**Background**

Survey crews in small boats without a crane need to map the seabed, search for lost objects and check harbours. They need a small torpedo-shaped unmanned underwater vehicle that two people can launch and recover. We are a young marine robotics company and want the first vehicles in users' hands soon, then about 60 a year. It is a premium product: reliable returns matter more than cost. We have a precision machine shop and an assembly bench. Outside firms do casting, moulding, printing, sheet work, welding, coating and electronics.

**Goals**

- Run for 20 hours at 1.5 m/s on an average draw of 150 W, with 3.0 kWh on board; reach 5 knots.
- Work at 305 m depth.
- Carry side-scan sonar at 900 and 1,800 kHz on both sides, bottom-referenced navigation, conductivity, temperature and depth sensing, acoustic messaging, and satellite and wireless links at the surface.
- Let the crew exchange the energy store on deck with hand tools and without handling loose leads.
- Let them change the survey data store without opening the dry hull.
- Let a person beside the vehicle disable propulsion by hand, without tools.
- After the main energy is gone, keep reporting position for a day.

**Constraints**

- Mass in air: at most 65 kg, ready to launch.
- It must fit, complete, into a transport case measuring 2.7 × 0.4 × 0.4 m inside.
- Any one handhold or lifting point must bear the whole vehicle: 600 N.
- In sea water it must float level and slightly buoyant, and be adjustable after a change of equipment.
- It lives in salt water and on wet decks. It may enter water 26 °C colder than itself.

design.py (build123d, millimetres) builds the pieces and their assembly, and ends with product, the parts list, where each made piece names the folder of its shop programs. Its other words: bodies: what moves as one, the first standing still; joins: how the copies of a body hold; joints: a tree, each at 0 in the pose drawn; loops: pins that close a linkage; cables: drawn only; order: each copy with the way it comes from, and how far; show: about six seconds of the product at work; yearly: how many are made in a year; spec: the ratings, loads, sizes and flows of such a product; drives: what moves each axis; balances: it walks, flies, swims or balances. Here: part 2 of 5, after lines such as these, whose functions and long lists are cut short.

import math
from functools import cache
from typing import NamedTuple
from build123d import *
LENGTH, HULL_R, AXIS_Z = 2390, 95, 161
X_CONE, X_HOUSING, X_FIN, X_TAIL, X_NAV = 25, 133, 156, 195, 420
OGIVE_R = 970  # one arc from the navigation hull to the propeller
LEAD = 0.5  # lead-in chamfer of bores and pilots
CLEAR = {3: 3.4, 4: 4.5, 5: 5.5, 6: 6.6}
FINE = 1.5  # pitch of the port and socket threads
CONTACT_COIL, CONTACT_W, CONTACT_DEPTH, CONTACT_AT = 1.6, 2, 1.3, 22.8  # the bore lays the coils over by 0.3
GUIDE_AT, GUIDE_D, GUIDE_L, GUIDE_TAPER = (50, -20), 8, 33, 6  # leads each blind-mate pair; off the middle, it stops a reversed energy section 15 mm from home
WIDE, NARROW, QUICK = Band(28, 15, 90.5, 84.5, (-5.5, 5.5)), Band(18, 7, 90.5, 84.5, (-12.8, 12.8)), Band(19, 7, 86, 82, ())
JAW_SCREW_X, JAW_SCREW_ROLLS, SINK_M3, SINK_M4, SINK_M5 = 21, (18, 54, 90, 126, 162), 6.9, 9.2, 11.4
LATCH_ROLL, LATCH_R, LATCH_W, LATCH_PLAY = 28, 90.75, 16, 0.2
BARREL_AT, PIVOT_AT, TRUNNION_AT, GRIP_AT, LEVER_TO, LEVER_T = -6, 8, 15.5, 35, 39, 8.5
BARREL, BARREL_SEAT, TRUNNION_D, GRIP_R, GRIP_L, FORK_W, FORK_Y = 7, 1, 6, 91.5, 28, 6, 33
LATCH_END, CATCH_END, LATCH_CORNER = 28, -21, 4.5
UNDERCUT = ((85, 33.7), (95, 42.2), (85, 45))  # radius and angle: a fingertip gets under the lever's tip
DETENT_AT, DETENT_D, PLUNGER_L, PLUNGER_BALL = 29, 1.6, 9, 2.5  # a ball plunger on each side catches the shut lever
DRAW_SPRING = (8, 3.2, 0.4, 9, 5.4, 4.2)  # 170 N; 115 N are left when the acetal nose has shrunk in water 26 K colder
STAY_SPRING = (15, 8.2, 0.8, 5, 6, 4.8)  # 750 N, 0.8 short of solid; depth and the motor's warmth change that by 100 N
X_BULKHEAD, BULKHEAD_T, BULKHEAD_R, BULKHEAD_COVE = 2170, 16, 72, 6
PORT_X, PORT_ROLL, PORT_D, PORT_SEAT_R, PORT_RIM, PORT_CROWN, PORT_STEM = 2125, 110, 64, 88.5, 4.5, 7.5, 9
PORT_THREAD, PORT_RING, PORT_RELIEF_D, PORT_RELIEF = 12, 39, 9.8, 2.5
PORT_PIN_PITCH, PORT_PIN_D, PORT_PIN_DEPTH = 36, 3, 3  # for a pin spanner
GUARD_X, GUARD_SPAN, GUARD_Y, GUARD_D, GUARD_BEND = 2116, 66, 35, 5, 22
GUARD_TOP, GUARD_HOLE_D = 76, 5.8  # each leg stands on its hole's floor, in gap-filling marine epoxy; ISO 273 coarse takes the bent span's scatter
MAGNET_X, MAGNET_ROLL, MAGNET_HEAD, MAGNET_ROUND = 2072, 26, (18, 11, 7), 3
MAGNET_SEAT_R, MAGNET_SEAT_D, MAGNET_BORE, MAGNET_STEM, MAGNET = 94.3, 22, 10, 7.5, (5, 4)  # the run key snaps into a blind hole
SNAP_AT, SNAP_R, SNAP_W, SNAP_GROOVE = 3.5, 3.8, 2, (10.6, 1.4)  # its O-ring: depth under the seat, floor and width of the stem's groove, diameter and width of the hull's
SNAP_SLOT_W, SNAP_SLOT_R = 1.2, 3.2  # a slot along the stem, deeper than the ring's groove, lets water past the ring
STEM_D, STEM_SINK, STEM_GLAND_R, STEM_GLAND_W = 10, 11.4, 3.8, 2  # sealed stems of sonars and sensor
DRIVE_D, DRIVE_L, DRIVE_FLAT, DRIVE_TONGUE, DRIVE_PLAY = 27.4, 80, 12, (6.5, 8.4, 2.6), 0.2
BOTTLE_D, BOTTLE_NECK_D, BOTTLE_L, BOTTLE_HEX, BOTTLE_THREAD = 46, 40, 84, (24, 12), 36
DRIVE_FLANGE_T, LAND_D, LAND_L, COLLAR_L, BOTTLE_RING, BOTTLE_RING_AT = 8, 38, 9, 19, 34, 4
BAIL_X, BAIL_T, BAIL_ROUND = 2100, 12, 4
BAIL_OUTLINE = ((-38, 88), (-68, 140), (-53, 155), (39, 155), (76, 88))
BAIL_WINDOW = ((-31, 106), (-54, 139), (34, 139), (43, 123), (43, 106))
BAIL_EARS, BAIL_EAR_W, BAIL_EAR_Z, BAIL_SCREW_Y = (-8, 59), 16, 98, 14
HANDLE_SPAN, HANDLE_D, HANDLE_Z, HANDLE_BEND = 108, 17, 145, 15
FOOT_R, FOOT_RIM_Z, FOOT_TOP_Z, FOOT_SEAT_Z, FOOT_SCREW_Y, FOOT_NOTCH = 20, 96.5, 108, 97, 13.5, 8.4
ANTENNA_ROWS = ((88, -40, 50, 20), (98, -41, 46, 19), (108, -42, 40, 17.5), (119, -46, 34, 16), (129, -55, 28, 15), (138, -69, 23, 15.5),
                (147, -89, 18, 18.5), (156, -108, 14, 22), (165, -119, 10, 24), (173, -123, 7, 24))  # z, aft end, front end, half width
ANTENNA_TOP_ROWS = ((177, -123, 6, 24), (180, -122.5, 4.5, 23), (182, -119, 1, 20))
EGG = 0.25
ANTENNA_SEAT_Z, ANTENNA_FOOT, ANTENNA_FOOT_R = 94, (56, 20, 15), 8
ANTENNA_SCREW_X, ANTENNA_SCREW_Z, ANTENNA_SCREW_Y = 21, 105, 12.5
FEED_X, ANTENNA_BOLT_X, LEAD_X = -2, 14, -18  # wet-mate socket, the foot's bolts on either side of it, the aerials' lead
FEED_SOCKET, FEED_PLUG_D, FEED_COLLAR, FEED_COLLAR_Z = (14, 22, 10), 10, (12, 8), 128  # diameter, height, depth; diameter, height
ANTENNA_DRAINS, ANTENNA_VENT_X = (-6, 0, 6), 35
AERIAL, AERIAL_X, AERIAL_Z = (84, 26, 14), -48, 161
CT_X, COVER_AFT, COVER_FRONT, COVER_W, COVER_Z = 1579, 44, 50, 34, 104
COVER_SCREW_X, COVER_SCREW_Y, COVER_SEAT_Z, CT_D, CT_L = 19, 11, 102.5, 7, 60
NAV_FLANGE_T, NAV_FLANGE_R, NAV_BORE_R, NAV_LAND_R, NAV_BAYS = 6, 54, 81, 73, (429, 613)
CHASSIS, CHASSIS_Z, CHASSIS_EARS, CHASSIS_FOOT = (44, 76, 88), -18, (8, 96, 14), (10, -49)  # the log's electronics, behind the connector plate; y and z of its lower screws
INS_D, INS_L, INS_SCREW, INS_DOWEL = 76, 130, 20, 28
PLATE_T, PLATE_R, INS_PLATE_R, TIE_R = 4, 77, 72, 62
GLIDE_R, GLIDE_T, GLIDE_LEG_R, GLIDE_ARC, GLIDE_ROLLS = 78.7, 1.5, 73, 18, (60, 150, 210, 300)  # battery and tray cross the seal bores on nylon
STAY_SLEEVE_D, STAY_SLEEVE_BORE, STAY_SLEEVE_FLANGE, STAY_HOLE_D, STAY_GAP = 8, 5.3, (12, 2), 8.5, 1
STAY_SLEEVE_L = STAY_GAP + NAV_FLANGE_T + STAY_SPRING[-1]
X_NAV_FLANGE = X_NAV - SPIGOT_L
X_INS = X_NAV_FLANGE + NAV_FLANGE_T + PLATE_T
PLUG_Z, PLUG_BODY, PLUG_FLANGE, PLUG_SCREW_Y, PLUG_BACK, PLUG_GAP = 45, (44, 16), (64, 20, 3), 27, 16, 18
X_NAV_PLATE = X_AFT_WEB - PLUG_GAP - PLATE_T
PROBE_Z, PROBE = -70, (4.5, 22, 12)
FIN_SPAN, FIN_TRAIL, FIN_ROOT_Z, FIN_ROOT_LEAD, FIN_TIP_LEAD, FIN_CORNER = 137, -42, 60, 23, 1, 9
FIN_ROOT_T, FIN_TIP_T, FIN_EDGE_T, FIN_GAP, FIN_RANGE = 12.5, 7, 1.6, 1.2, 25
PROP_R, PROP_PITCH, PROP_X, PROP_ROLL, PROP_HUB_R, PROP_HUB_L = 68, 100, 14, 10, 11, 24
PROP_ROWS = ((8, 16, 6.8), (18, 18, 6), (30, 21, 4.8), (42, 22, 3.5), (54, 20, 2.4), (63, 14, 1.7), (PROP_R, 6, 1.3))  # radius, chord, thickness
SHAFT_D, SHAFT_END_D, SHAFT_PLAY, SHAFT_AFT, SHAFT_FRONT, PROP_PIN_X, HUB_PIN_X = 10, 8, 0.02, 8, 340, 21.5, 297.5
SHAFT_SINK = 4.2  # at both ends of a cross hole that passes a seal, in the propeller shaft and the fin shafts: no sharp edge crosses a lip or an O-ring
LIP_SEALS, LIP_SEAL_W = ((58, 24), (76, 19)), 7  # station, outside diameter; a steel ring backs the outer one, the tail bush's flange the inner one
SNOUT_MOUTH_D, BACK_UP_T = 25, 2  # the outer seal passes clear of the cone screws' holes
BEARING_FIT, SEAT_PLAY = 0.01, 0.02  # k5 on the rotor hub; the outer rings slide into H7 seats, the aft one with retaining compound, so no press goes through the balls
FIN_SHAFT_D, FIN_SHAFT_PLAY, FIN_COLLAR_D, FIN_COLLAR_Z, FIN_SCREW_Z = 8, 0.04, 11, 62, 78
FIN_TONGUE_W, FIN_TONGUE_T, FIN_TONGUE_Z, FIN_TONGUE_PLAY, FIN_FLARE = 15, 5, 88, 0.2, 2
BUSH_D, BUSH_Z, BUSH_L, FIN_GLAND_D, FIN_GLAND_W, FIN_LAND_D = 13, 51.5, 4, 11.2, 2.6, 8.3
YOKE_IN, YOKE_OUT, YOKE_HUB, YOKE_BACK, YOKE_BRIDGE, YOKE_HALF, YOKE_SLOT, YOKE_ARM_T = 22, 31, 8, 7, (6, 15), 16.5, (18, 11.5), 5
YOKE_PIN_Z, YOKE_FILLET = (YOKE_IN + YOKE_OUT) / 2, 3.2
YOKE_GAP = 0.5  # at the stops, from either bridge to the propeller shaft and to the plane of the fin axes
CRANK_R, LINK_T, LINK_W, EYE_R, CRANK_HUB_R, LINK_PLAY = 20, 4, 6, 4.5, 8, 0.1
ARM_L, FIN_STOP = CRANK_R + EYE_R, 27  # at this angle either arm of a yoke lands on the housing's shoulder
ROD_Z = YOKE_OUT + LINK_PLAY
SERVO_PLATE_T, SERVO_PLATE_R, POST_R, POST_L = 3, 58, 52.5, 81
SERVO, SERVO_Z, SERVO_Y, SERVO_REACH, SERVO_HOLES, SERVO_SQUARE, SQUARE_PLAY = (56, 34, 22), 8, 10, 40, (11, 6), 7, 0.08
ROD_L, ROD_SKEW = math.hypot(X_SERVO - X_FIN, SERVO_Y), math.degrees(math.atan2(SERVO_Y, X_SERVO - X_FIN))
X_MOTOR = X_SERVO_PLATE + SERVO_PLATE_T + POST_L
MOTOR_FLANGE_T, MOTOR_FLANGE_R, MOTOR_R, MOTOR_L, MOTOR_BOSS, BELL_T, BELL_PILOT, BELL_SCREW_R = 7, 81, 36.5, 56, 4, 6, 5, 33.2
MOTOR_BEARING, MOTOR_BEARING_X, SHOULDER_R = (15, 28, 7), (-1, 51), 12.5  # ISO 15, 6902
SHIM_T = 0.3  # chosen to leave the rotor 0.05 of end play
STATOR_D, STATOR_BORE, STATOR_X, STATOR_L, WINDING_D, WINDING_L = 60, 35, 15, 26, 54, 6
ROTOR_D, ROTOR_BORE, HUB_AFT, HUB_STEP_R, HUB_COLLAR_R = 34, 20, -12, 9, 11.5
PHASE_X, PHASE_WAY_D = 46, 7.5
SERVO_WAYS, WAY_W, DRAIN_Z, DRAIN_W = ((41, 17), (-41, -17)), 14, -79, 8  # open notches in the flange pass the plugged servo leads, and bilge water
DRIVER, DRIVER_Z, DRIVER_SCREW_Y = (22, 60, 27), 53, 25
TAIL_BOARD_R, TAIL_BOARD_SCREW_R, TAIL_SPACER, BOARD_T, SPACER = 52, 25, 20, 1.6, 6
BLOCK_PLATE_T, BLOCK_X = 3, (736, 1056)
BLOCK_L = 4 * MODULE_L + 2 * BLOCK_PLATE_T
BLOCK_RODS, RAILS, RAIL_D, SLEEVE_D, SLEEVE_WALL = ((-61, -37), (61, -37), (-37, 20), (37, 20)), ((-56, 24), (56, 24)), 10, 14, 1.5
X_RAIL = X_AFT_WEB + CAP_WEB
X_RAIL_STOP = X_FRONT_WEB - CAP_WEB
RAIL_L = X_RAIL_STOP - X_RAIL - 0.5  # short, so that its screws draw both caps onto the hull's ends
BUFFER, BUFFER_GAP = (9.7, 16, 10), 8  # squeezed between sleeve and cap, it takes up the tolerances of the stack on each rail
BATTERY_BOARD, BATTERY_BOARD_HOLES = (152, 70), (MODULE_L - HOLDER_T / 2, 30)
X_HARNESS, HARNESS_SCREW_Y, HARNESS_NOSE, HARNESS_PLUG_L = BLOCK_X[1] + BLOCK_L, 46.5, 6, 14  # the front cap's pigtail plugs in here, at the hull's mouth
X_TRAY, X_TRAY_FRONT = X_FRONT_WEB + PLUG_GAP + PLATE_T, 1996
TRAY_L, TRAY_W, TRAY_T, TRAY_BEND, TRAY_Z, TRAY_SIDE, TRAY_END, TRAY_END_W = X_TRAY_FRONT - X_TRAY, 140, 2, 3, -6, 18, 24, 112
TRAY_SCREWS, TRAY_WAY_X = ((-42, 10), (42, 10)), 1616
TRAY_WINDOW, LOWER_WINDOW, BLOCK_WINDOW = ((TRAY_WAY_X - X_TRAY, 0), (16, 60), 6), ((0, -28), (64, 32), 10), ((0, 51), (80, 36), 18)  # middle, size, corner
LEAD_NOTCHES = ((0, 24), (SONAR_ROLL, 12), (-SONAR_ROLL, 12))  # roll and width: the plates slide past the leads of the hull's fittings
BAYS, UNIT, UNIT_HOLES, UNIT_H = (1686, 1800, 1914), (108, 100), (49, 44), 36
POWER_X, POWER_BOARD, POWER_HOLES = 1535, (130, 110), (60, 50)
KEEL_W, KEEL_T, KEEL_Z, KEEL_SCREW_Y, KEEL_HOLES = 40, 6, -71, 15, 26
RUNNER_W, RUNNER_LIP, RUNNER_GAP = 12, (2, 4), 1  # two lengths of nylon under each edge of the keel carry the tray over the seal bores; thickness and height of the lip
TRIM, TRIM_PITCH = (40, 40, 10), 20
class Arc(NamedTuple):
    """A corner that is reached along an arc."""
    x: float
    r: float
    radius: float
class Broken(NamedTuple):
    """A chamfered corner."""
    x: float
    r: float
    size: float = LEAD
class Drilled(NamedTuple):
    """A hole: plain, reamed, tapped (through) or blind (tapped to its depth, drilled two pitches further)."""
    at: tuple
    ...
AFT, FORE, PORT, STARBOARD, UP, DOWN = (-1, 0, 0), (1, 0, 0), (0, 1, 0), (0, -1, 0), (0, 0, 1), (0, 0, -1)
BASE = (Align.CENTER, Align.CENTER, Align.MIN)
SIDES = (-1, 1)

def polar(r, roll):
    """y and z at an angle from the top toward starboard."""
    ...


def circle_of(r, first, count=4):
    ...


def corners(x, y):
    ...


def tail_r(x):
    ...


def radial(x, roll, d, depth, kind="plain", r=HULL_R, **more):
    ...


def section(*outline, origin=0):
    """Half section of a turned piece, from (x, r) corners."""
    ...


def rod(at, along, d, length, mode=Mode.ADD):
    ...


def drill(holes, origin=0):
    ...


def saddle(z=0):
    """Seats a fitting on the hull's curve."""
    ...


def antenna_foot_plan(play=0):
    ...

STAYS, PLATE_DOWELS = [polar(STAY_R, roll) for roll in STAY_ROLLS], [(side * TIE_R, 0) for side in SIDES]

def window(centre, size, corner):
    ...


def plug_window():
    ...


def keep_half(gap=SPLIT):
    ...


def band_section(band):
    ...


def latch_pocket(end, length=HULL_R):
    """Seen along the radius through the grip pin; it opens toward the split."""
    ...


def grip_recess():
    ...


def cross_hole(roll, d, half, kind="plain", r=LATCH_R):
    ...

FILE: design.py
PIVOT_HOLE, BARREL_HOLE = cross_hole(PIVOT_AT, 3, QUICK.half, "reamed"), cross_hole(180 + BARREL_AT, 3, QUICK.half, "reamed")
PLUNGER_HOLES = [Drilled((side * QUICK.half, *polar(LATCH_R, DETENT_AT)), (-side, 0, 0), 4, QUICK.half - LATCH_W / 2, "tapped") for side in SIDES]
GRIP_FLOOR = GRIP_R - 1.5


def make_nose_band():
    """A lever at one end and a catch at the other: with both toggles open the halves lift off."""
    with BuildPart() as band:
        revolve(band_section(QUICK), Axis.X)
        keep_half()
        extrude(Rot(GRIP_AT, 0, 0) * Pos(0, 0, HULL_R / 2) * latch_pocket(LATCH_END), HULL_R, mode=Mode.SUBTRACT)
        extrude(Rot(180 - GRIP_AT, 0, 0) * Pos(0, 0, HULL_R / 2) * Rot(0, 0, 180) * latch_pocket(CATCH_END), HULL_R, mode=Mode.SUBTRACT)
        extrude(Rot(GRIP_AT, 0, 0) * Pos(0, 0, GRIP_FLOOR) * grip_recess(), HULL_R, mode=Mode.SUBTRACT)
        drill([PIVOT_HOLE, BARREL_HOLE, *PLUNGER_HOLES])
    return band.part


LEVER_HALF = LATCH_W / 2 - LATCH_PLAY
LEVER_HOLES = [cross_hole(PIVOT_AT, 3.1, LEVER_HALF), cross_hole(TRUNNION_AT, TRUNNION_D + 0.1, LEVER_HALF), cross_hole(GRIP_AT, 3, LEVER_HALF, "reamed", GRIP_R),
               cross_hole(DETENT_AT, DETENT_D, LEVER_HALF)]


def lever_side():
    with BuildSketch() as side:
        with BuildLine(mode=Mode.PRIVATE):
            middle = CenterArc((0, 0), LATCH_R, 90 + PIVOT_AT, LEVER_TO - PIVOT_AT)
        SlotArc(middle, LEVER_T)
        Polygon(*[polar(*corner) for corner in UNDERCUT], align=None, mode=Mode.SUBTRACT)
    return side.sketch


def make_latch_lever():
    """The draw screw's line passes 1.4 mm inside the pivot, so its sprung pull keeps the lever shut; with the detents, 20 N at the grip open it."""
    with BuildPart() as lever:
        extrude(Plane.YZ * lever_side(), LEVER_HALF, both=True)
        with BuildSketch(Plane.XY.offset(HULL_R)):
            SlotOverall(2 * FORK_Y, FORK_W, rotation=90)
        extrude(amount=-HULL_R, mode=Mode.SUBTRACT)
        drill(LEVER_HOLES)
    return lever.part


BARREL_HOLES = [Drilled((side * LEVER_HALF, 0, 0), (-side, 0, 0), 3.1, 3.4, pointed=True) for side in SIDES]
HEAD_SEAT = Drilled((0, BARREL / 2, 0), STARBOARD, DRAW_SPRING[0] + 0.2, BARREL_SEAT)
TRUNNION_HOLES = [Drilled((0, TRUNNION_D / 2, 0), STARBOARD, 3, TRUNNION_D, "tapped")]


def make_latch_barrel():
    """With the lever 60 degrees up, the draw screw's springs leave their seat and the screw swings out of the slot."""
    with BuildPart() as barrel:
        Box(2 * LEVER_HALF, BARREL, BARREL)
        with BuildSketch(Plane.XZ):
            with Locations((0, BARREL / 2)):
                SlotCenterToCenter(BARREL, CLEAR[3], rotation=90)
        extrude(amount=BARREL, both=True, mode=Mode.SUBTRACT)
        drill([*BARREL_HOLES, HEAD_SEAT])
    return barrel.part


def make_latch_trunnion():
    with BuildPart() as trunnion:
        rod((-LEVER_HALF, 0, 0), FORE, TRUNNION_D, 2 * LEVER_HALF)
        drill(TRUNNION_HOLES)
    return trunnion.part


# ================================================================ fittings on the hull: most have their origin on the hull's axis, but antenna foot, port cap and drive bottle on their own seats
HANDLE_HOLES = [Drilled((u, y, FOOT_SEAT_Z), DOWN, CLEAR[4], 5) for u, y in corners(HANDLE_SPAN / 2, FOOT_SCREW_Y)]


def make_handle(drilled=True):
    half, low = HANDLE_SPAN / 2, HULL_R - 5
    with BuildPart() as handle:
        with BuildLine(Plane.XZ) as path:
            FilletPolyline((-half, FOOT_TOP_Z), (-half, HANDLE_Z), (half, HANDLE_Z), (half, FOOT_TOP_Z), radius=HANDLE_BEND)
        with BuildSketch(Plane.XY.offset(FOOT_TOP_Z)):
            with Locations((-half, 0)):
                Circle(HANDLE_D / 2)
        sweep(path=path.line)
        flare = section((low, 0), (low, FOOT_R), (FOOT_RIM_Z, FOOT_R), Arc(FOOT_TOP_Z, HANDLE_D / 2, -16), (FOOT_TOP_Z, 0))
        for side in SIDES:
            revolve(Pos(side * half, 0, 0) * Rot(0, -90, 0) * flare, Axis((side * half, 0, 0), UP))
        with BuildSketch(Plane.XY.offset(FOOT_SEAT_Z)):
            with Locations(*corners(half, FOOT_SCREW_Y + FOOT_NOTCH)):
                SlotCenterToCenter(2 * FOOT_NOTCH, FOOT_NOTCH, rotation=90)
        extrude(amount=FOOT_TOP_Z - FOOT_SEAT_Z, mode=Mode.SUBTRACT)
        saddle()
        drill(HANDLE_HOLES if drilled else [])
    return handle.part


BAIL_EAR_HOLES = [Drilled((u, y, BAIL_EAR_Z), DOWN, CLEAR[5], 6) for u in BAIL_EARS for y in (-BAIL_SCREW_Y, BAIL_SCREW_Y)]


def make_bail(drilled=True):
    with BuildPart() as bail:
        with BuildSketch(Plane.XZ) as side:
            Polygon(*BAIL_OUTLINE[::-1], align=None)
            fillet(side.vertices().filter_by(lambda v: v.Y > HULL_R), 12)
            with BuildSketch(mode=Mode.SUBTRACT) as window:
                Polygon(*BAIL_WINDOW[::-1], align=None)
                fillet(window.vertices(), 5)
        extrude(amount=BAIL_T / 2, both=True)
        fillet([e for f in bail.faces().filter_by(Plane.XZ) for e in f.edges() if e.center().Z > HULL_R], BAIL_ROUND)
        with BuildSketch(Plane.XY.offset(BAIL_EAR_Z)):
            with Locations(*[(u, 0) for u in BAIL_EARS]):
                SlotCenterToCenter(2 * BAIL_SCREW_Y, BAIL_EAR_W, rotation=90)
        extrude(amount=-8)
        saddle()
        drill(BAIL_EAR_HOLES if drilled else [])
    return bail.part


def egg(z, aft, front, half):
    """A streamlined level section of the antenna."""
    turns = [2 * math.pi * k / 20 for k in range(20)]
    with BuildSketch() as plan:
        with BuildLine():
            Spline([((aft + front) / 2 + (front - aft) / 2 * math.cos(t), half * math.sin(t) * (1 + EGG * math.cos(t))) for t in turns], periodic=True)
        make_face()
    return Pos(0, 0, z) * plan.sketch


def aerial_plan(play=0):
    with BuildSketch() as plan:
        with Locations((AERIAL_X, 0)):
            RectangleRounded(AERIAL[0] + 2 * play, AERIAL[1] + 2 * play, 10 + play)
    return plan.sketch


def lead_well_plan():
    with BuildSketch() as plan:
        SlotCenterPoint(((FEED_X + LEAD_X) / 2, 0), (FEED_X, 0), FEED_COLLAR[0] + 0.4)
    return plan.sketch


def make_antenna_fin():
    """The aerials and the plug on their lead drop in from above and are bonded and potted; the plug mates as the fin is set on its foot."""
    room = FEED_SOCKET[1] + 2
    with BuildPart() as fin:
        loft([egg(*row) for row in ANTENNA_ROWS])
        saddle()
        extrude(Pos(0, 0, HULL_R - 5) * antenna_foot_plan(0.3), ANTENNA_SEAT_Z + ANTENNA_FOOT[2] - HULL_R + 5.3, mode=Mode.SUBTRACT)
        with BuildSketch(Plane.XY.offset(ANTENNA_SEAT_Z)):
            with Locations((FEED_X, 0)):
                SlotCenterToCenter(2 * ANTENNA_BOLT_X, 12)
                Circle(FEED_SOCKET[0] / 2 + 0.5)
        extrude(amount=room, mode=Mode.SUBTRACT)
        extrude(Pos(0, 0, AERIAL_Z) * aerial_plan(0.3), AERIAL[2], mode=Mode.SUBTRACT)
        extrude(Pos(0, 0, FEED_COLLAR_Z) * lead_well_plan(), ANTENNA_ROWS[-1][0] - FEED_COLLAR_Z, dir=UP, mode=Mode.SUBTRACT)
        rod((FEED_X, 0, FEED_COLLAR_Z), DOWN, FEED_PLUG_D + 0.4, room, Mode.SUBTRACT)
        for u, y in corners(ANTENNA_SCREW_X, ANTENNA_SCREW_Y):
            rod((u, 0, ANTENNA_SCREW_Z), (0, y, 0), CLEAR[3], 25, Mode.SUBTRACT)
            rod((u, y, ANTENNA_SCREW_Z), (0, y, 0), 6.4, 15, Mode.SUBTRACT)
        with Locations(*[(u, 0, HULL_R - 5) for u in ANTENNA_DRAINS]):
            Box(3, 50, 6, align=BASE, mode=Mode.SUBTRACT)
        rod((ANTENNA_VENT_X, -25, ANTENNA_SCREW_Z), PORT, 3, 50, Mode.SUBTRACT)
    return fin.part


def make_strobe_window():
    with BuildPart() as pane:
        extrude(egg(ANTENNA_ROWS[-1][0], *ANTENNA_TOP_ROWS[0][1:]), ANTENNA_TOP_ROWS[0][0] - ANTENNA_ROWS[-1][0], dir=UP)
        extrude(Pos(0, 0, AERIAL_Z) * aerial_plan(0.3), 2 * AERIAL[2], mode=Mode.SUBTRACT)
    return pane.part


def make_antenna_cap():
    with BuildPart() as cap:
        loft([egg(*row) for row in ANTENNA_TOP_ROWS])
    return cap.part


FOOT_TOP_HOLES = [Drilled((FEED_X + u, 0, ANTENNA_FOOT[2]), DOWN, d, ANTENNA_FOOT[2]) for u, d in ((-ANTENNA_BOLT_X, CLEAR[4]), (0, 16.5), (ANTENNA_BOLT_X, CLEAR[4]))]
FOOT_SIDE_HOLES = [Drilled((side * ANTENNA_SCREW_X, -ANTENNA_FOOT[1] / 2, ANTENNA_SCREW_Z - ANTENNA_SEAT_Z), PORT, 3, ANTENNA_FOOT[1], "tapped") for side in SIDES]


def make_antenna_foot():
    with BuildPart() as foot:
        extrude(antenna_foot_plan(), ANTENNA_FOOT[2])
        drill(FOOT_TOP_HOLES + FOOT_SIDE_HOLES)
    return foot.part


def make_sensor_cover():
    """Low duct over the conductivity and temperature cell."""
    with BuildPart() as cover:
        with BuildSketch(Plane.XY.offset(HULL_R - 5)) as plan:
            with Locations((COVER_SCREW_X, 0)):
                Rectangle(COVER_AFT + COVER_SCREW_X, COVER_W, align=(Align.MAX, Align.CENTER))
                fillet(plan.vertices().group_by(Axis.X)[0], 5)
                Ellipse(COVER_FRONT - COVER_SCREW_X, COVER_W / 2)
        extrude(amount=COVER_Z - HULL_R + 5)
        fillet(cover.edges().group_by(Axis.Z)[-1], 2)
        with Locations((0, 0, HULL_R - 5)):
            Box(4 * COVER_FRONT, STEM_D + 1, 5 + CT_D, align=BASE, mode=Mode.SUBTRACT)
        with Locations((-COVER_AFT, 0, HULL_R + 3)):
            Box(16, 2 * COVER_W, 3, mode=Mode.SUBTRACT)
        saddle()
        for u, y in corners(COVER_SCREW_X, COVER_SCREW_Y):
            rod((u, y, COVER_Z), DOWN, CLEAR[3], 15, Mode.SUBTRACT)
            rod((u, y, COVER_SEAT_Z), UP, 6.4, 5, Mode.SUBTRACT)
    return cover.part


PORT_CAP_HOLES = [Drilled((PORT_CROWN - 1, side * PORT_PIN_PITCH / 2, 0), AFT, PORT_PIN_D, PORT_PIN_DEPTH, pointed=True) for side in SIDES]


def make_port_cap():
    """Screws into the vacuum valve, which holds the vacuum or the nitrogen fill by itself, and is its second seal."""
    r, rise = PORT_D / 2, PORT_CROWN - PORT_RIM
    with BuildPart() as cap:
        revolve(section((-PORT_STEM, 0), Broken(-PORT_STEM, PORT_THREAD / 2, 1.2), (-PORT_RELIEF, PORT_THREAD / 2), (-PORT_RELIEF, PORT_RELIEF_D / 2), (0, PORT_RELIEF_D / 2),
                        (0, r), (PORT_RIM - 1.5, r), Arc(PORT_RIM, r - 1.5, 1.5), Arc(PORT_CROWN, 0, ((r - 1.5) ** 2 + rise**2) / (2 * rise))), Axis.X)
        drill(PORT_CAP_HOLES)
    return cap.part


BOTTLE_DEPTH, BOTTLE_THREAD_END = DRIVE_L + 2 * DRIVE_PLAY, COLLAR_L + 3


def bottle_hexagon():
    with BuildSketch() as hexagon:
        RegularPolygon(BOTTLE_HEX[0] / 2, 6, major_radius=False)
    return Plane.YZ.offset(BOTTLE_L) * hexagon.sketch


def make_drive_bottle(milled=True):
    """Pressure cap over the data drive. Its hexagon stands beyond the other fittings, for a 24 mm spanner"""
    core_r, step = (BOTTLE_THREAD - FINE) / 2, BOTTLE_THREAD_END + 2
    with BuildPart() as bottle:
        revolve(section(Broken(0, BOTTLE_D / 2), Broken(step, BOTTLE_D / 2, 2), (step, BOTTLE_NECK_D / 2), Broken(BOTTLE_L, BOTTLE_NECK_D / 2, 2), (BOTTLE_L, 0),
                        (BOTTLE_DEPTH, 0), (BOTTLE_DEPTH, core_r), (BOTTLE_THREAD_END, core_r), (BOTTLE_THREAD_END, BOTTLE_THREAD / 2), (LAND_L + LEAD, BOTTLE_THREAD / 2),
                        (LAND_L + LEAD, LAND_D / 2), (2, LAND_D / 2), (0, LAND_D / 2 + 0.7)), Axis.X)
        if milled:
            extrude(bottle_hexagon(), BOTTLE_HEX[1], dir=FORE)
        else:
            rod((BOTTLE_L, 0, 0), FORE, BOTTLE_HEX[0] + 5, BOTTLE_HEX[1])
    return bottle.part


def sealed_stem(length, play):
    """A stem down from the hull's crown, with the groove for a 7.5 x 1.5 O-ring."""
    rod((0, 0, HULL_R + 1), DOWN, STEM_D - play, length + 1)
    with BuildSketch(Plane.XY.offset(HULL_R - 4)) as groove:
        Circle(STEM_D)
        Circle(STEM_GLAND_R, mode=Mode.SUBTRACT)
    extrude(groove.sketch, STEM_GLAND_W / 2, both=True, mode=Mode.SUBTRACT)


LANYARD_Z, MAGNET_TOP_R, MAGNET_TIP_R = HULL_R + MAGNET_HEAD[2] / 2, HULL_R + MAGNET_HEAD[2], MAGNET_SEAT_R - MAGNET_STEM
LANYARD_HOLE = Drilled((-MAGNET_HEAD[0] / 2, 0, LANYARD_Z), FORE, 3.5, MAGNET_HEAD[0])
MAGNET_POCKET = Drilled((0, 0, MAGNET_TIP_R), UP, MAGNET[0] - 0.15, MAGNET[1] + 0.2)


def magnet_head_plan():
    with BuildSketch() as plan:
        Rectangle(*MAGNET_HEAD[:2])
    return plan.sketch


def make_magnet_plug(finished=True):
    """Run key: its magnet closes the reed switches, which wake the vehicle and allow the drives. It is pressed home until its O-ring snaps
    into the hull's groove, and one pull on the lanyard frees it. Water passes the ring through a slot, so that a dive leaves no pressure behind it.
    The magnet is pressed in wet with marine epoxy, which fills the 0.2 over its face and keeps the sea off it."""
    r, low, high = MAGNET_BORE / 2 - 0.3, MAGNET_SEAT_R - SNAP_AT - SNAP_W / 2, MAGNET_SEAT_R - SNAP_AT + SNAP_W / 2
    with BuildPart() as plug:
        if finished:
            extrude(Pos(0, 0, MAGNET_SEAT_R) * magnet_head_plan(), MAGNET_TOP_R - MAGNET_SEAT_R, dir=UP)
            fillet(plug.edges().filter_by(Axis.X).group_by(Axis.Z)[-1], MAGNET_ROUND)
            drill([LANYARD_HOLE])
        else:
            rod((0, 0, MAGNET_SEAT_R), UP, MAGNET_SEAT_D, MAGNET_TOP_R - MAGNET_SEAT_R)
        revolve(Rot(0, -90, 0) * section((MAGNET_TIP_R, 0), Broken(MAGNET_TIP_R, r, 1), (low, r), (low, SNAP_R), (high, SNAP_R), (high, r), (MAGNET_SEAT_R, r), (MAGNET_SEAT_R, 0)), Axis.Z)
        if finished:
            with Locations((0, r, MAGNET_TIP_R)):
                Box(SNAP_SLOT_W, 2 * (r - SNAP_SLOT_R), MAGNET_STEM, align=BASE, mode=Mode.SUBTRACT)
        drill([MAGNET_POCKET])
    return plug.part


GUARD_Z = GUARD_D / 2 - AXIS_Z


def make_guard():
    """Hard-drawn wire, 600 MPa at yield; the guards fend off the transducer. Ashore the vehicle rests in two cradles, clear of guards and fins."""
    half = GUARD_SPAN / 2
    with BuildPart() as guard:
        with BuildLine(Plane.XZ) as path:
            FilletPolyline((-half, -GUARD_TOP), (-half, GUARD_Z), (half, GUARD_Z), (half, -GUARD_TOP), radius=GUARD_BEND)
        with BuildSketch(Plane.XY.offset(-GUARD_TOP)):
            with Locations((-half, 0)):
                Circle(GUARD_D / 2)
        sweep(path=path.line)
    return guard.part


# ================================================================ fins and their linkage: origin where the fin axes cross, shaft along z
def foil(lead, trail, thickness, edge=1):
    """Symmetric four-digit section with a blunt trailing edge."""
    shares = [(1 - math.cos(math.pi * k / 10)) / 2 for k in range(1, 11)]
    half = [(lead + (trail - lead) * s, 5 * thickness * (0.2969 * s**0.5 - 0.126 * s - 0.3516 * s**2 + 0.2843 * s**3 - 0.1036 * s**4) + edge / 2 * s * s) for s in shares]
    with BuildSketch() as blade:
        with BuildLine():
            Spline([*half[::-1], (lead, 0), *[(x, -y) for x, y in half]])
            Line((trail, -half[-1][1]), half[-1])
        make_face()
    return blade.sketch


FIN_SCREW_SEAT = 5.2


def make_fin():
    def row(z):
        share, into = (z - FIN_ROOT_Z) / (FIN_SPAN - FIN_ROOT_Z), max(z - FIN_SPAN + FIN_CORNER, 0)
        lead = FIN_ROOT_LEAD + (FIN_TIP_LEAD - FIN_ROOT_LEAD) * share - FIN_CORNER + math.sqrt(FIN_CORNER**2 - (0.95 * into) ** 2)
        return Pos(0, 0, z) * foil(lead, FIN_TRAIL, FIN_ROOT_T + (FIN_TIP_T - FIN_ROOT_T) * share - 2 * (into / FIN_CORNER) ** 2, FIN_EDGE_T)

    aft, front = X_FIN + FIN_TRAIL - 10, X_TAIL
    with BuildPart() as fin:
        loft([row(FIN_ROOT_Z - 20), row(FIN_SPAN - FIN_CORNER)])
        loft([row(FIN_SPAN - FIN_CORNER * share) for share in (1, 0.6, 0.25, 0)])
        revolve(section((aft, 0), (aft, tail_r(aft) + FIN_GAP), Arc(front, tail_r(front) + FIN_GAP, OGIVE_R), (front, 0), origin=X_FIN), Axis.X, mode=Mode.SUBTRACT)
        with Locations((0, 0, FIN_COLLAR_Z)):
            Box(FIN_COLLAR_D + 1, 2 * FIN_ROOT_T, 10, align=(Align.CENTER, Align.CENTER, Align.MAX), mode=Mode.SUBTRACT)
        Box(FIN_TONGUE_W + FIN_TONGUE_PLAY, FIN_TONGUE_T + FIN_TONGUE_PLAY, FIN_TONGUE_Z + 1, align=BASE, mode=Mode.SUBTRACT)
        drill([Drilled((0, -FIN_SCREW_SEAT, FIN_SCREW_Z), PORT, CLEAR[3], 2 * FIN_SCREW_SEAT + 2, sink=6.72)])
        rod((0, -FIN_SCREW_SEAT, FIN_SCREW_Z), STARBOARD, 6.72, 3, Mode.SUBTRACT)
    return fin.part

FIN_SHAFT_HOLES = [Drilled((FIN_SHAFT_D / 2, 0, YOKE_PIN_Z), AFT, 3, FIN_SHAFT_D, "reamed", SHAFT_SINK), Drilled((-FIN_SHAFT_D / 2, 0, YOKE_PIN_Z), FORE, 2.8, 1, sink=SHAFT_SINK),
                   Drilled((0, -FIN_TONGUE_T / 2, FIN_SCREW_Z), PORT, 3, FIN_TONGUE_T, "tapped")]


def make_fin_shaft(finished=True):
    """From cold-drawn bar, 380 MPa at yield: it bears 200 N at the fin's tip. The fin's screw draws it onto the broad flat of the tongue."""
    r, collar = (FIN_SHAFT_D - FIN_SHAFT_PLAY) / 2, BUSH_Z + BUSH_L + LINK_PLAY
    with BuildPart() as shaft:
        revolve(Rot(0, -90, 0) * section((YOKE_IN, 0), Broken(YOKE_IN, r, 0.8), (collar, r), (collar, FIN_COLLAR_D / 2), (FIN_COLLAR_Z, FIN_COLLAR_D / 2),
                                          (FIN_COLLAR_Z + FIN_FLARE, FIN_TONGUE_W / 2), Broken(FIN_TONGUE_Z, FIN_TONGUE_W / 2), (FIN_TONGUE_Z, 0)), Axis.Z)
        if finished:
            with Locations(*[(0, side * (FIN_TONGUE_T + FIN_SHAFT_D) / 2, FIN_COLLAR_Z) for side in SIDES]):
                Box(2 * FIN_TONGUE_W, FIN_SHAFT_D, FIN_TONGUE_Z, align=BASE, mode=Mode.SUBTRACT)
            drill(FIN_SHAFT_HOLES)
    return shaft.part


def make_fin_bush():
    """Pressed in, which closes its bore by 0.07; the shaft's collar keeps it there."""
    r, bore_r = BUSH_D / 2 + 0.04, FIN_SHAFT_D / 2 + 0.05
    with BuildPart() as bush:
        revolve(Rot(0, -90, 0) * section((0, bore_r), Broken(0, r, 0.3), (BUSH_L, r), Broken(BUSH_L, bore_r, 0.3)), Axis.Z)
    return bush.part


YOKE_PIN_HOLES = [Drilled((-YOKE_BACK, 0, side * YOKE_PIN_Z), FORE, 3, YOKE_BACK + YOKE_BRIDGE[1], "reamed") for side in SIDES]
YOKE_BORES = [Drilled((0, 0, YOKE_OUT), DOWN, FIN_SHAFT_D, 2 * YOKE_OUT, "reamed"), Drilled((0, CRANK_R, YOKE_OUT), DOWN, 3, YOKE_ARM_T, "tapped")]


def yoke_face():
    """Seen along the propeller shaft: two hubs, the bridge and two arms."""
    waist, arm = YOKE_SLOT[1] / 2 + 3, YOKE_OUT - YOKE_ARM_T
    left = [(-ARM_L, YOKE_OUT), (-ARM_L, arm), (-YOKE_HUB, arm), (-YOKE_HUB, YOKE_IN - 3), (-YOKE_HALF, waist), (-YOKE_HALF, -waist), (-YOKE_HUB, 3 - YOKE_IN), (-YOKE_HUB, -YOKE_OUT)]
    with BuildSketch() as face:
        Polygon(*left, *[(-y, z) for y, z in left[::-1]], align=None)
        fillet(face.vertices().filter_by(lambda v: abs(abs(v.X) - YOKE_HUB) < 0.01 and abs(v.Y) < YOKE_OUT - 1), YOKE_FILLET)
    return face.sketch


def yoke_slot():
    with BuildSketch() as slot:
        RectangleRounded(*YOKE_SLOT, 3.5)
    return slot.sketch


def make_yoke():
    """Joins a pair of fins round the propeller shaft. Its bridge carries a fin's bending to the opposite bush, so it fills the room
    that the shaft and the other yoke leave at the stops"""
    with BuildPart() as yoke:
        extrude(Plane.YZ.offset(-YOKE_BACK) * yoke_face(), YOKE_BACK + YOKE_BRIDGE[1], dir=FORE)
        with Locations((YOKE_BRIDGE[0], 0, 0)):
            Box(YOKE_OUT, 4 * YOKE_HALF, 2 * YOKE_IN, align=(Align.MAX, Align.CENTER, Align.CENTER), mode=Mode.SUBTRACT)
        with Locations(*[(YOKE_BACK, side * (YOKE_HUB + YOKE_FILLET + ARM_L / 2), YOKE_IN) for side in SIDES]):
            Box(YOKE_OUT, ARM_L, YOKE_OUT, align=(Align.MIN, Align.CENTER, Align.MIN), mode=Mode.SUBTRACT)
        extrude(Plane.YZ * yoke_slot(), YOKE_OUT, dir=FORE, mode=Mode.SUBTRACT)
        for side in SIDES:
            with Locations(Rot(0, 0, side * FIN_STOP) * Pos(YOKE_GAP, 0, 0)):
                Box(YOKE_OUT, 4 * YOKE_HALF, 2 * YOKE_IN, align=(Align.MAX, Align.CENTER, Align.CENTER), mode=Mode.SUBTRACT)
                Cylinder(SHAFT_D / 2 + YOKE_GAP, 2 * YOKE_OUT, rotation=(0, 90, 0), mode=Mode.SUBTRACT)
        drill(YOKE_PIN_HOLES + YOKE_BORES)
    return yoke.part


ROD_HOLES = [Drilled((0, 0, LINK_T), DOWN, 4, LINK_T, "reamed"), Drilled((ROD_L, 0, LINK_T), DOWN, 3, LINK_T, "tapped")]
CRANK_HOLES = [Drilled((0, CRANK_R, LINK_T), DOWN, 4, LINK_T, "reamed")]


def make_push_rod():
    with BuildPart() as link:
        with BuildSketch() as plan:
            with Locations((0, 0), (ROD_L, 0)):
                Circle(EYE_R)
            Rectangle(ROD_L, LINK_W, align=(Align.MIN, Align.CENTER))
            fillet(plan.vertices().filter_by(lambda v: abs(v.Y) > 1), 4)
        extrude(amount=LINK_T)
        drill(ROD_HOLES)
    return link.part


def make_crank(broached=True):
    """Its broached square slips onto the servo's shaft, and its screw clamps it on the shaft's shoulder."""
    lean = math.asin((CRANK_HUB_R - EYE_R) / CRANK_R)
    hub, eye = [(r * math.cos(lean), y + r * math.sin(lean)) for r, y in ((CRANK_HUB_R, 0), (EYE_R, CRANK_R))]
    with BuildPart() as crank:
        with BuildSketch():
            with BuildLine():
                Line(hub, eye)
                ThreePointArc(eye, (0, CRANK_R + EYE_R), (-eye[0], eye[1]))
                Line((-eye[0], eye[1]), (-hub[0], hub[1]))
                ThreePointArc((-hub[0], hub[1]), (0, -CRANK_HUB_R), hub)
            make_face()
            if broached:
                Rectangle(SERVO_SQUARE + SQUARE_PLAY, SERVO_SQUARE + SQUARE_PLAY, mode=Mode.SUBTRACT)
            else:
                Circle(SERVO_SQUARE / 2 - 0.2, mode=Mode.SUBTRACT)
        extrude(amount=LINK_T)
        drill(CRANK_HOLES)
    return crank.part


SERVO_SCREWS = [(u, SERVO_Z + SERVO[2] / 2 + v) for u, v in corners(*SERVO_HOLES)]


def across(y, z, hand):
    """The rudder's place (hand 1), or the matching one of the elevator (hand -1)."""
    return (y, z) if hand > 0 else (-z, -y)


def make_servo_plate():
    with BuildPart() as plate:
        with BuildSketch(Plane.YZ):
            Circle(SERVO_PLATE_R)
            Circle(SHAFT_D / 2 + 1, mode=Mode.SUBTRACT)
            with Locations(*circle_of(POST_R, 0)):
                Circle(CLEAR[5] / 2, mode=Mode.SUBTRACT)
            for hand in SIDES:
                with Locations(*[across(SERVO_Y + y, z, hand) for y, z in SERVO_SCREWS]):
                    Circle(CLEAR[3] / 2, mode=Mode.SUBTRACT)
                with Locations(across(CRANK_R + 7, ROD_Z + LINK_T / 2 + 0.5, hand)):
                    RectangleRounded(20, 7.5, 2, rotation=45 - 45 * hand, mode=Mode.SUBTRACT)
            with Locations((-27, 27), (27, -27)):
                Circle(13, mode=Mode.SUBTRACT)
        extrude(amount=SERVO_PLATE_T)
    return plate.part


class Post(NamedTuple):
    """Hexagon pillar with a stud aft and an M5 hole in front."""
    length: float
    stud: float
    d: int = 5
    af: float = 8
    relief: tuple = (3.8, 1.6)  # diameter and length of the stud's undercut
    thread: float = 11.5

    @property
    def hole(self):
        return Drilled((self.length, 0, 0), AFT, 5, self.thread, "blind")


def post(size):
    r, (neck_d, neck_l) = size.d / 2, size.relief
    with BuildPart() as pillar:
        with BuildSketch(Plane.YZ):
            RegularPolygon(size.af / 2, 6, major_radius=False)
        extrude(amount=size.length)
        revolve(section((-size.stud, 0), Broken(-size.stud, r, 0.12 * size.d), (-neck_l, r), (-neck_l, neck_d / 2), (0, neck_d / 2), (0, 0)), Axis.X)
        drill([size.hole])
    return pillar.part


POSTS = {"tail": Post(POST_L, 10), "navigation": Post(X_NAV_PLATE - X_INS, NAV_FLANGE_T + PLATE_T), "bow": Post(X_BULKHEAD - X_TRAY_FRONT - PLATE_T, 8),
         "stay": Post(X_NAV_FLANGE - STAY_GAP - X_MOTOR - MOTOR_FLANGE_T, 10, 8, 10, (6.3, 2), 13)}


def make_tail_post():
    return post(POSTS["tail"])


def make_navigation_post():
    return post(POSTS["navigation"])


def make_bow_post():
    return post(POSTS["bow"])


def make_stay_post():
    """Its M8 neck bears the springs' pull and the whole torque of the stay screw."""
    return post(POSTS["stay"])


def make_stay_sleeve():
    """Guides the disc springs and stops the stay screw; origin under its flange."""
    r, bore_r, (flange_d, flange_t) = STAY_SLEEVE_D / 2, STAY_SLEEVE_BORE / 2, STAY_SLEEVE_FLANGE
    with BuildPart() as sleeve:
        revolve(section((-STAY_SLEEVE_L, bore_r), Broken(-STAY_SLEEVE_L, r, 0.3), (0, r), (0, flange_d / 2), (flange_t, flange_d / 2), (flange_t, bore_r)), Axis.X)
    return sleeve.part


# ================================================================ propeller drive
def make_propeller():
    """Right-handed, three blades, constant pitch; driven by a cross pin."""
    with BuildPart() as propeller:
        revolve(section((0, 0), (0, 5.5), Arc(PROP_X, PROP_HUB_R, 20), (PROP_HUB_L, PROP_HUB_R), (PROP_HUB_L, 0)), Axis.X)
        blade = [Pos(PROP_X, 0, r) * Rot(0, 0, -math.degrees(math.atan2(2 * math.pi * r, PROP_PITCH))) * foil(0.45 * chord, -0.55 * chord, thickness) for r, chord, thickness in PROP_ROWS]
        for k in range(3):
            loft([Rot(120 * k, 0, 0) * row for row in blade])
        rod((SHAFT_AFT, 0, 0), FORE, SHAFT_D + 0.3, PROP_HUB_L, Mode.SUBTRACT)
        rod((0, 0, 0), FORE, CLEAR[4], PROP_HUB_L, Mode.SUBTRACT)
        rod((0, 0, 0), FORE, 7.6, 4.5, Mode.SUBTRACT)
        with Locations((PROP_PIN_X - 1.6, 0, 0)):
            Box(10, 3.4, 16.6, align=(Align.MIN, Align.CENTER, Align.CENTER), mode=Mode.SUBTRACT)
    return propeller.part


SHAFT_HOLES = [radial(PROP_PIN_X, 0, 3, SHAFT_D, "reamed", SHAFT_D / 2, sink=SHAFT_SINK), radial(PROP_PIN_X, 180, 2.8, 1, r=SHAFT_D / 2, sink=SHAFT_SINK),
               radial(HUB_PIN_X, 0, 3, SHAFT_END_D, "reamed", SHAFT_END_D / 2)]
SHAFT_END_HOLE = Drilled((SHAFT_AFT, 0, 0), FORE, 4, 8, "blind")
X_SHOULDER = X_MOTOR + HUB_AFT


def make_propeller_shaft():
    """Hard-chromed and ground. Its end slides into the rotor hub up to the shoulder, and is turned by hand until the cross holes meet."""
    r, end_r = (SHAFT_D - SHAFT_PLAY) / 2, (SHAFT_END_D - SHAFT_PLAY) / 2
    with BuildPart() as shaft:
        revolve(section((SHAFT_AFT, 0), Broken(SHAFT_AFT, r, 0.8), (X_SHOULDER, r), (X_SHOULDER, end_r), Broken(SHAFT_FRONT, end_r), (SHAFT_FRONT, 0), origin=SHAFT_AFT), Axis.X)
        drill([*SHAFT_HOLES, SHAFT_END_HOLE], SHAFT_AFT)
    return shaft.part


def make_backing_ring():
    """Carries the outer seal's 1.2 kN from beside the shaft to the housing's ledge."""
    with BuildPart() as ring:
        revolve(section((0, SHAFT_D / 2 + 0.1), (0, LIP_SEALS[0][1] / 2 - 0.03), (BACK_UP_T, LIP_SEALS[0][1] / 2 - 0.03), (BACK_UP_T, SHAFT_D / 2 + 0.1)), Axis.X)
    return ring.part


HUB_HOLES = [radial(HUB_PIN_X - X_MOTOR, 0, 3, MOTOR_BEARING[0], "reamed", MOTOR_BEARING[0] / 2)]
ROTOR_X, ROTOR_L = STATOR_X - 1, STATOR_L + 2


def make_rotor_hub():
    seat_r, rotor_r, width = (MOTOR_BEARING[0] + BEARING_FIT) / 2, ROTOR_BORE / 2 - 0.02, MOTOR_BEARING[2]
    aft, front = MOTOR_BEARING_X[0] + width, MOTOR_BEARING_X[1]
    with BuildPart() as hub:
        revolve(section(
            Broken(HUB_AFT, SHAFT_END_D / 2, 0.3), Broken(HUB_AFT, seat_r), (aft, seat_r), (aft, HUB_STEP_R), (ROTOR_X - 4, HUB_STEP_R), (ROTOR_X - 4, HUB_COLLAR_R), (ROTOR_X, HUB_COLLAR_R),
            (ROTOR_X, rotor_r), Broken(ROTOR_X + ROTOR_L + 1, rotor_r), (ROTOR_X + ROTOR_L + 1, HUB_STEP_R), (front, HUB_STEP_R), (front, seat_r),
            Broken(front + width, seat_r), Broken(front + width, SHAFT_END_D / 2)), Axis.X)
        drill(HUB_HOLES)
    return hub.part


MOTOR_HOLES = [*[Drilled((MOTOR_FLANGE_T, *p), AFT, CLEAR[5], MOTOR_FLANGE_T, sink=SINK_M5) for p in circle_of(POST_R, 0)],
               *[Drilled((MOTOR_FLANGE_T, *p), AFT, POSTS["stay"].d, MOTOR_FLANGE_T, "tapped") for p in STAYS],
               *[Drilled((MOTOR_FLANGE_T, *p), AFT, 3, MOTOR_FLANGE_T, "tapped") for p in ((-DRIVER_SCREW_Y, DRIVER_Z), (DRIVER_SCREW_Y, DRIVER_Z), (0, PROBE_Z))],
               *[Drilled((MOTOR_L, *p), AFT, 3, 7.5, "blind") for p in circle_of(BELL_SCREW_R, 45)],
               radial(PHASE_X, 0, PHASE_WAY_D, 8, r=MOTOR_R)]


FLANGE_NOTCHES = [*[(p, WAY_W) for p in SERVO_WAYS], ((0, DRAIN_Z), DRAIN_W)]  # the middle of the round end, and the width


def make_motor_housing():
    stator_r, bearing_r, flange_r, seat = STATOR_D / 2 + 0.02, (MOTOR_BEARING[1] + SEAT_PLAY) / 2, MOTOR_FLANGE_R - 0.05, MOTOR_BEARING_X[0] - SHIM_T
    with BuildPart() as housing:
        revolve(section(
            (-MOTOR_BOSS, SHOULDER_R), Broken(-MOTOR_BOSS, bearing_r + 5), (0, bearing_r + 5), Broken(0, flange_r, 1), Broken(MOTOR_FLANGE_T, flange_r), (MOTOR_FLANGE_T, MOTOR_R),
            (MOTOR_L, MOTOR_R), Broken(MOTOR_L, stator_r, 0.3), (STATOR_X, stator_r), (STATOR_X, WINDING_D / 2 + 1), (MOTOR_FLANGE_T, WINDING_D / 2 + 1),
            Broken(MOTOR_FLANGE_T, bearing_r), (seat, bearing_r), (seat, SHOULDER_R)), Axis.X)
        with BuildSketch(Plane.YZ):
            for end, width in FLANGE_NOTCHES:
                SlotCenterPoint(Vector(end) * 1.5, end, width)
        extrude(amount=MOTOR_FLANGE_T, mode=Mode.SUBTRACT)
        drill(MOTOR_HOLES)
    return housing.part


BELL_HOLES = [*[Drilled((BELL_T, *p), AFT, CLEAR[3], BELL_T) for p in circle_of(BELL_SCREW_R, 45)],
              *[Drilled((BELL_T, *p), AFT, 3, BELL_T + BELL_PILOT, "tapped") for p in circle_of(TAIL_BOARD_SCREW_R, 0)]]


def make_end_bell():
    pilot_r, bearing_r, seat = STATOR_D / 2, (MOTOR_BEARING[1] + SEAT_PLAY) / 2, MOTOR_BEARING_X[1] + MOTOR_BEARING[2] - MOTOR_L
    with BuildPart() as bell:
        revolve(section(Broken(-BELL_PILOT, bearing_r), Broken(-BELL_PILOT, pilot_r), (0, pilot_r), (0, MOTOR_R), Broken(BELL_T, MOTOR_R),
                        (BELL_T, SHOULDER_R), (seat, SHOULDER_R), (seat, bearing_r)), Axis.X)
        drill(BELL_HOLES)
    return bell.part


# ================================================================ frames and boards inside the hulls
INS_DOWELS = [(side * INS_DOWEL, 0) for side in SIDES]
INS_DOWEL_HOLES = [Drilled((0, *p), FORE, 3, PLATE_T, "reamed") for p in INS_DOWELS + PLATE_DOWELS]


def make_navigator_plate():
    """Dowelled and screwed to the hull's flange by itself: it stays aligned to the Doppler log when the tail comes off."""
    with BuildPart() as plate:
        with BuildSketch(Plane.YZ):
            Circle(INS_PLATE_R)
            with Locations(*circle_of(TIE_R, 45)):
                Circle(CLEAR[5] / 2, mode=Mode.SUBTRACT)
            with Locations(*STAYS):
                Circle(STAY_SPRING[0] / 2 + 1, mode=Mode.SUBTRACT)
            with Locations(*corners(INS_SCREW, INS_SCREW)):
                Circle(CLEAR[4] / 2, mode=Mode.SUBTRACT)
            with Locations((0, PLUG_Z + 1)):
                SlotOverall(40, 14, mode=Mode.SUBTRACT)
                Rectangle(20, INS_PLATE_R, align=(Align.CENTER, Align.MIN), mode=Mode.SUBTRACT)  # the plate goes in past the plugged feed cable
        extrude(amount=PLATE_T)
        drill(INS_DOWEL_HOLES)
    return plate.part


CONNECTOR_PLATE_HOLES = [Drilled((0, *p), FORE, 3, PLATE_T, "tapped") for p in ((-PLUG_SCREW_Y, PLUG_Z), (PLUG_SCREW_Y, PLUG_Z), (0, PROBE_Z))]
KEEL_SCREWS = [(side * KEEL_SCREW_Y, KEEL_Z) for side in SIDES]
CHASSIS_SCREWS = [*TRAY_SCREWS, *[(side * CHASSIS_FOOT[0], CHASSIS_FOOT[1]) for side in SIDES]]  # the upper two go through the holes that take the tray elsewhere


def make_connector_plate():
    with BuildPart() as plate:
        with BuildSketch(Plane.YZ):
            Circle(PLATE_R)
            add(plug_window(), mode=Mode.SUBTRACT)
            with Locations(*circle_of(TIE_R, 45)):
                Circle(CLEAR[5] / 2, mode=Mode.SUBTRACT)
            with Locations(*CHASSIS_SCREWS, GUIDE_AT):
                Circle(CLEAR[4] / 2, mode=Mode.SUBTRACT)
            with Locations(*KEEL_SCREWS):
                Circle(CLEAR[3] / 2, mode=Mode.SUBTRACT)
            with Locations(*STAYS):  # a long key reaches the tail's screws
                Circle(CLEAR[6] / 2, mode=Mode.SUBTRACT)
            add(window(*LOWER_WINDOW), mode=Mode.SUBTRACT)
            for roll, width in LEAD_NOTCHES:
                with Locations(polar(PLATE_R, roll)):
                    RectangleRounded(width, 28, 4, rotation=roll, mode=Mode.SUBTRACT)
        extrude(amount=PLATE_T)
        drill(CONNECTOR_PLATE_HOLES)
    return plate.part


HARNESS_SCREWS = [(side * HARNESS_SCREW_Y, PLUG_Z) for side in SIDES]


def make_block_plate():
    with BuildPart() as plate:
        with BuildSketch(Plane.YZ):
            Circle(PLATE_R)
            with Locations(*BLOCK_RODS):
                Circle(CLEAR[4] / 2, mode=Mode.SUBTRACT)
            with Locations(*RAILS):
                Circle(RAIL_D / 2 + 0.2, mode=Mode.SUBTRACT)
            with Locations(*HARNESS_SCREWS):
                Circle(CLEAR[3] / 2, mode=Mode.SUBTRACT)
            add(window(*BLOCK_WINDOW), mode=Mode.SUBTRACT)
            with Locations((0, -25)):
                Circle(35, mode=Mode.SUBTRACT)
        extrude(amount=BLOCK_PLATE_T)
    return plate.part


def glide(plate_t):
    """Lies on a plate's rim, with its leg on the face at x = 0."""
    with BuildPart() as shoe:
        revolve(Rot(90 - GLIDE_ARC / 2, 0, 0) * section((0, GLIDE_LEG_R), (0, PLATE_R), (-plate_t, PLATE_R), Broken(-plate_t, GLIDE_R), Broken(GLIDE_T, GLIDE_R, 1), (GLIDE_T, GLIDE_LEG_R)),
                Axis.X, GLIDE_ARC)
    return shoe.part


def make_block_glide():
    return glide(BLOCK_PLATE_T)


def make_tray_glide():
    return glide(PLATE_T)


RAIL_HOLES = [Drilled((0, 0, 0), FORE, 5, 12, "blind"), Drilled((RAIL_L, 0, 0), AFT, 5, 12, "blind")]


def make_rail():
    with BuildPart() as rail:
        rod((0, 0, 0), FORE, RAIL_D, RAIL_L)
        drill(RAIL_HOLES)
    return rail.part


SLEEVES = {"aft": (X_RAIL, BLOCK_X[0]), "middle": (BLOCK_X[0] + BLOCK_L, BLOCK_X[1]), "front": (BLOCK_X[1] + BLOCK_L, X_RAIL_STOP - BUFFER_GAP)}


def sleeve(start, end):
    with BuildPart() as tube:
        with BuildSketch(Plane.YZ):
            Circle(SLEEVE_D / 2)
            Circle(SLEEVE_D / 2 - SLEEVE_WALL, mode=Mode.SUBTRACT)
        extrude(amount=end - start)
    return tube.part


def make_aft_sleeve():
    return sleeve(*SLEEVES["aft"])


def make_middle_sleeve():
    return sleeve(*SLEEVES["middle"])


def make_front_sleeve():
    return sleeve(*SLEEVES["front"])


UNIT_SCREWS = [(x + u, y) for x in BAYS for u, y in corners(*UNIT_HOLES)]
POWER_SCREWS = [(POWER_X + u, y) for u, y in corners(*POWER_HOLES)]


def tray_deck_holes():
    with BuildSketch() as holes:
        for d, places in ((CLEAR[4], UNIT_SCREWS), (CLEAR[3], POWER_SCREWS)):
            with Locations(*[(x - X_TRAY, y) for x, y in places]):
                Circle(d / 2)
        add(window(*TRAY_WINDOW))
    return holes.sketch


def flange_section(height):
    """A flange that rises at u = 0 from a deck on the side of +u."""
    outer = TRAY_BEND + TRAY_T
    return section((outer, 0), Arc(0, outer, outer), (0, height), (TRAY_T, height), (TRAY_T, outer), Arc(outer, TRAY_T, -TRAY_BEND))


def make_tray():
    outer = TRAY_BEND + TRAY_T
    with BuildPart() as tray:
        with Locations((TRAY_L / 2, 0, 0)):
            Box(TRAY_L - 2 * outer, TRAY_W - 2 * outer, TRAY_T, align=BASE)
        for side in SIDES:
            extrude(Plane((TRAY_L / 2, -side * TRAY_W / 2, 0), (0, side, 0), (side, 0, 0)) * flange_section(TRAY_SIDE), TRAY_L / 2 - outer, both=True)
            extrude(Plane((TRAY_L / 2 - side * TRAY_L / 2, 0, 0), (side, 0, 0), (0, -side, 0)) * flange_section(TRAY_END), TRAY_END_W / 2, both=True)
        extrude(tray_deck_holes(), TRAY_T, dir=UP, mode=Mode.SUBTRACT)
        drill([Drilled((0, y, z - TRAY_Z), FORE, CLEAR[4], TRAY_L) for y, z in TRAY_SCREWS])
    return tray.part


KEEL_X = [(TRAY_L - (KEEL_HOLES - 1) * TRIM_PITCH) / 2 + k * TRIM_PITCH for k in range(KEEL_HOLES)]
KEEL_TRIM_HOLES = [Drilled((x, 0, -KEEL_T / 2), UP, CLEAR[4], KEEL_T, sink=SINK_M4) for x in KEEL_X]
KEEL_END_HOLES = [Drilled((x, side * KEEL_SCREW_Y, 0), way, 3, 10, "blind") for x, way in ((0, FORE), (TRAY_L, AFT)) for side in SIDES]


def make_keel():
    with BuildPart() as keel:
        Box(TRAY_L, KEEL_W, KEEL_T, align=(Align.MIN, Align.CENTER, Align.CENTER))
        drill(KEEL_TRIM_HOLES + KEEL_END_HOLES)
    return keel.part


RUNNER_L = (TRAY_L - RUNNER_GAP) / 2


def make_keel_runner():
    """Origin on the hull's axis, at its middle. Its sole has the radius of the glides."""
    edge, underside, (lip_t, lip_h), half = KEEL_W / 2, KEEL_Z - KEEL_T / 2, RUNNER_LIP, RUNNER_L / 2
    with BuildPart() as runner:
        with BuildSketch(Plane.YZ):
            Polygon((edge - RUNNER_W, -GLIDE_R), (edge + lip_t, -GLIDE_R), (edge + lip_t, underside + lip_h), (edge, underside + lip_h), (edge, underside), (edge - RUNNER_W, underside), align=None)
        extrude(amount=half, both=True)
        revolve(section((-half, 0), Broken(-half, GLIDE_R, 1), Broken(half, GLIDE_R, 1), (half, 0)), Axis.X, mode=Mode.INTERSECT)
    return runner.part


TRIM_HOLES = [Drilled((side * TRIM_PITCH / 2, 0, 0), UP, CLEAR[4], TRIM[2]) for side in SIDES]


def make_trim_weight():
    with BuildPart() as weight:
        Box(*TRIM, align=BASE)
        drill(TRIM_HOLES)
    return weight.part


def board(size, holes):
    with BuildPart() as pcb:
        with BuildSketch():
            RectangleRounded(*size, 3) if isinstance(size, tuple) else Circle(size)
            with Locations(*holes):
                Circle(1.6, mode=Mode.SUBTRACT)
        extrude(amount=BOARD_T)
    return pcb.part


def make_battery_board():
    return board(BATTERY_BOARD, corners(*BATTERY_BOARD_HOLES))


def make_power_board():
    return board(POWER_BOARD, corners(*POWER_HOLES))


def make_tail_board():
    return board(TAIL_BOARD_R, circle_of(TAIL_BOARD_SCREW_R, 0))


# ================================================================ bought parts
def socket(af, top, depth):
    with BuildSketch(Plane.XY.offset(top)) as hexagon:
        RegularPolygon(af / 2, 6, major_radius=False)
    extrude(hexagon.sketch, -depth, mode=Mode.SUBTRACT)


def upright(*outline):
    """Turns (z, r) corners about z."""
    revolve(Rot(0, -90, 0) * section(*outline), Axis.Z)


@cache
def make_screw(standard, d, length):
    tip = [(-length, 0), Broken(-length, d / 2, 0.12 * d)]
    with BuildPart() as screw:
        if standard == "ISO4762":
            head = {3: 5.5, 4: 7, 5: 8.5, 6: 10}[d] / 2
            upright(*tip, (0, d / 2), (0, head), Broken(d, head, 0.1 * d), (d, 0))
            socket({3: 2.5, 4: 3, 5: 4, 6: 5}[d], d, 0.55 * d)
        elif standard == "ISO7380":
            upright(*tip, (0, d / 2), (0, 0.95 * d), (0.08 * d, 0.95 * d), Arc(0.55 * d, 0.4 * d, d), (0.55 * d, 0))
            socket({3: 2, 4: 2.5, 5: 3}[d], 0.55 * d, 0.35 * d)
        else:
            upright(*tip, (-0.62 * d, d / 2), (0, 1.12 * d), (0, 0))
            socket({3: 2, 4: 2.5, 5: 3}[d], 0, 0.37 * d)
    return screw.part


LINK_WASHER = (4.3, 9, 0.8)
SHOULDER_L = LINK_T + LINK_WASHER[2] + 2 * LINK_PLAY


def make_shoulder_screw():
    with BuildPart() as screw:
        upright((-SHOULDER_L - 4, 0), Broken(-SHOULDER_L - 4, 1.5, 0.3), (-SHOULDER_L, 1.5), (-SHOULDER_L, 1.98), (0, 1.98), (0, 3), Broken(3, 3, 0.3), (3, 0))
        socket(2, 3, 1.8)
    return screw.part


@cache
def make_lock_nut(d):
    af, metal, high = {3: (5.5, 2.4, 4), 4: (7, 3.2, 5)}[d]
    with BuildPart() as nut:
        with BuildSketch():
            RegularPolygon(af / 2, 6, major_radius=False)
        extrude(amount=metal)
        Cylinder(0.47 * af, high, align=BASE)
        Cylinder(d / 2, high, align=BASE, mode=Mode.SUBTRACT)
    return nut.part


@cache
def make_ring(bore, outside, length):
    """Washers and spacers."""
    with BuildPart() as ring:
        Cylinder(outside / 2, length, align=BASE)
        Cylinder(bore / 2, length, align=BASE, mode=Mode.SUBTRACT)
    return ring.part


def make_bearing_ring(size, outer):
    bore, outside, width = size
    race, seat = (bore + 0.32 * (outside - bore)) / 2 + 0.2 * outer, (outside if outer else bore) / 2
    with BuildPart() as ring:
        upright(Broken(0, seat, 0.3), Broken(width, seat, 0.3), (width, race), (0, race))
    return ring.part


@cache
def make_pin(d, length):
    with BuildPart() as pin:
        upright((0, 0), Broken(0, d / 2, 0.3), Broken(length, d / 2, 0.3), (length, 0))
    return pin.part


@cache
def make_threaded_rod(d, length):
    with BuildPart() as stud:
        upright((-length, 0), Broken(-length, d / 2, 0.4), Broken(0, d / 2, 0.4), (0, 0))
    return stud.part


@cache
def make_o_ring(bore, cord):
    with BuildPart() as ring:
        Torus((bore + cord) / 2, cord / 2)
    return ring.part


def make_contact_ring(bore_r):
    """A canted coil spring, welded into a ring and drawn as its free envelope."""
    return make_o_ring(2 * (bore_r - CONTACT_DEPTH), CONTACT_COIL)
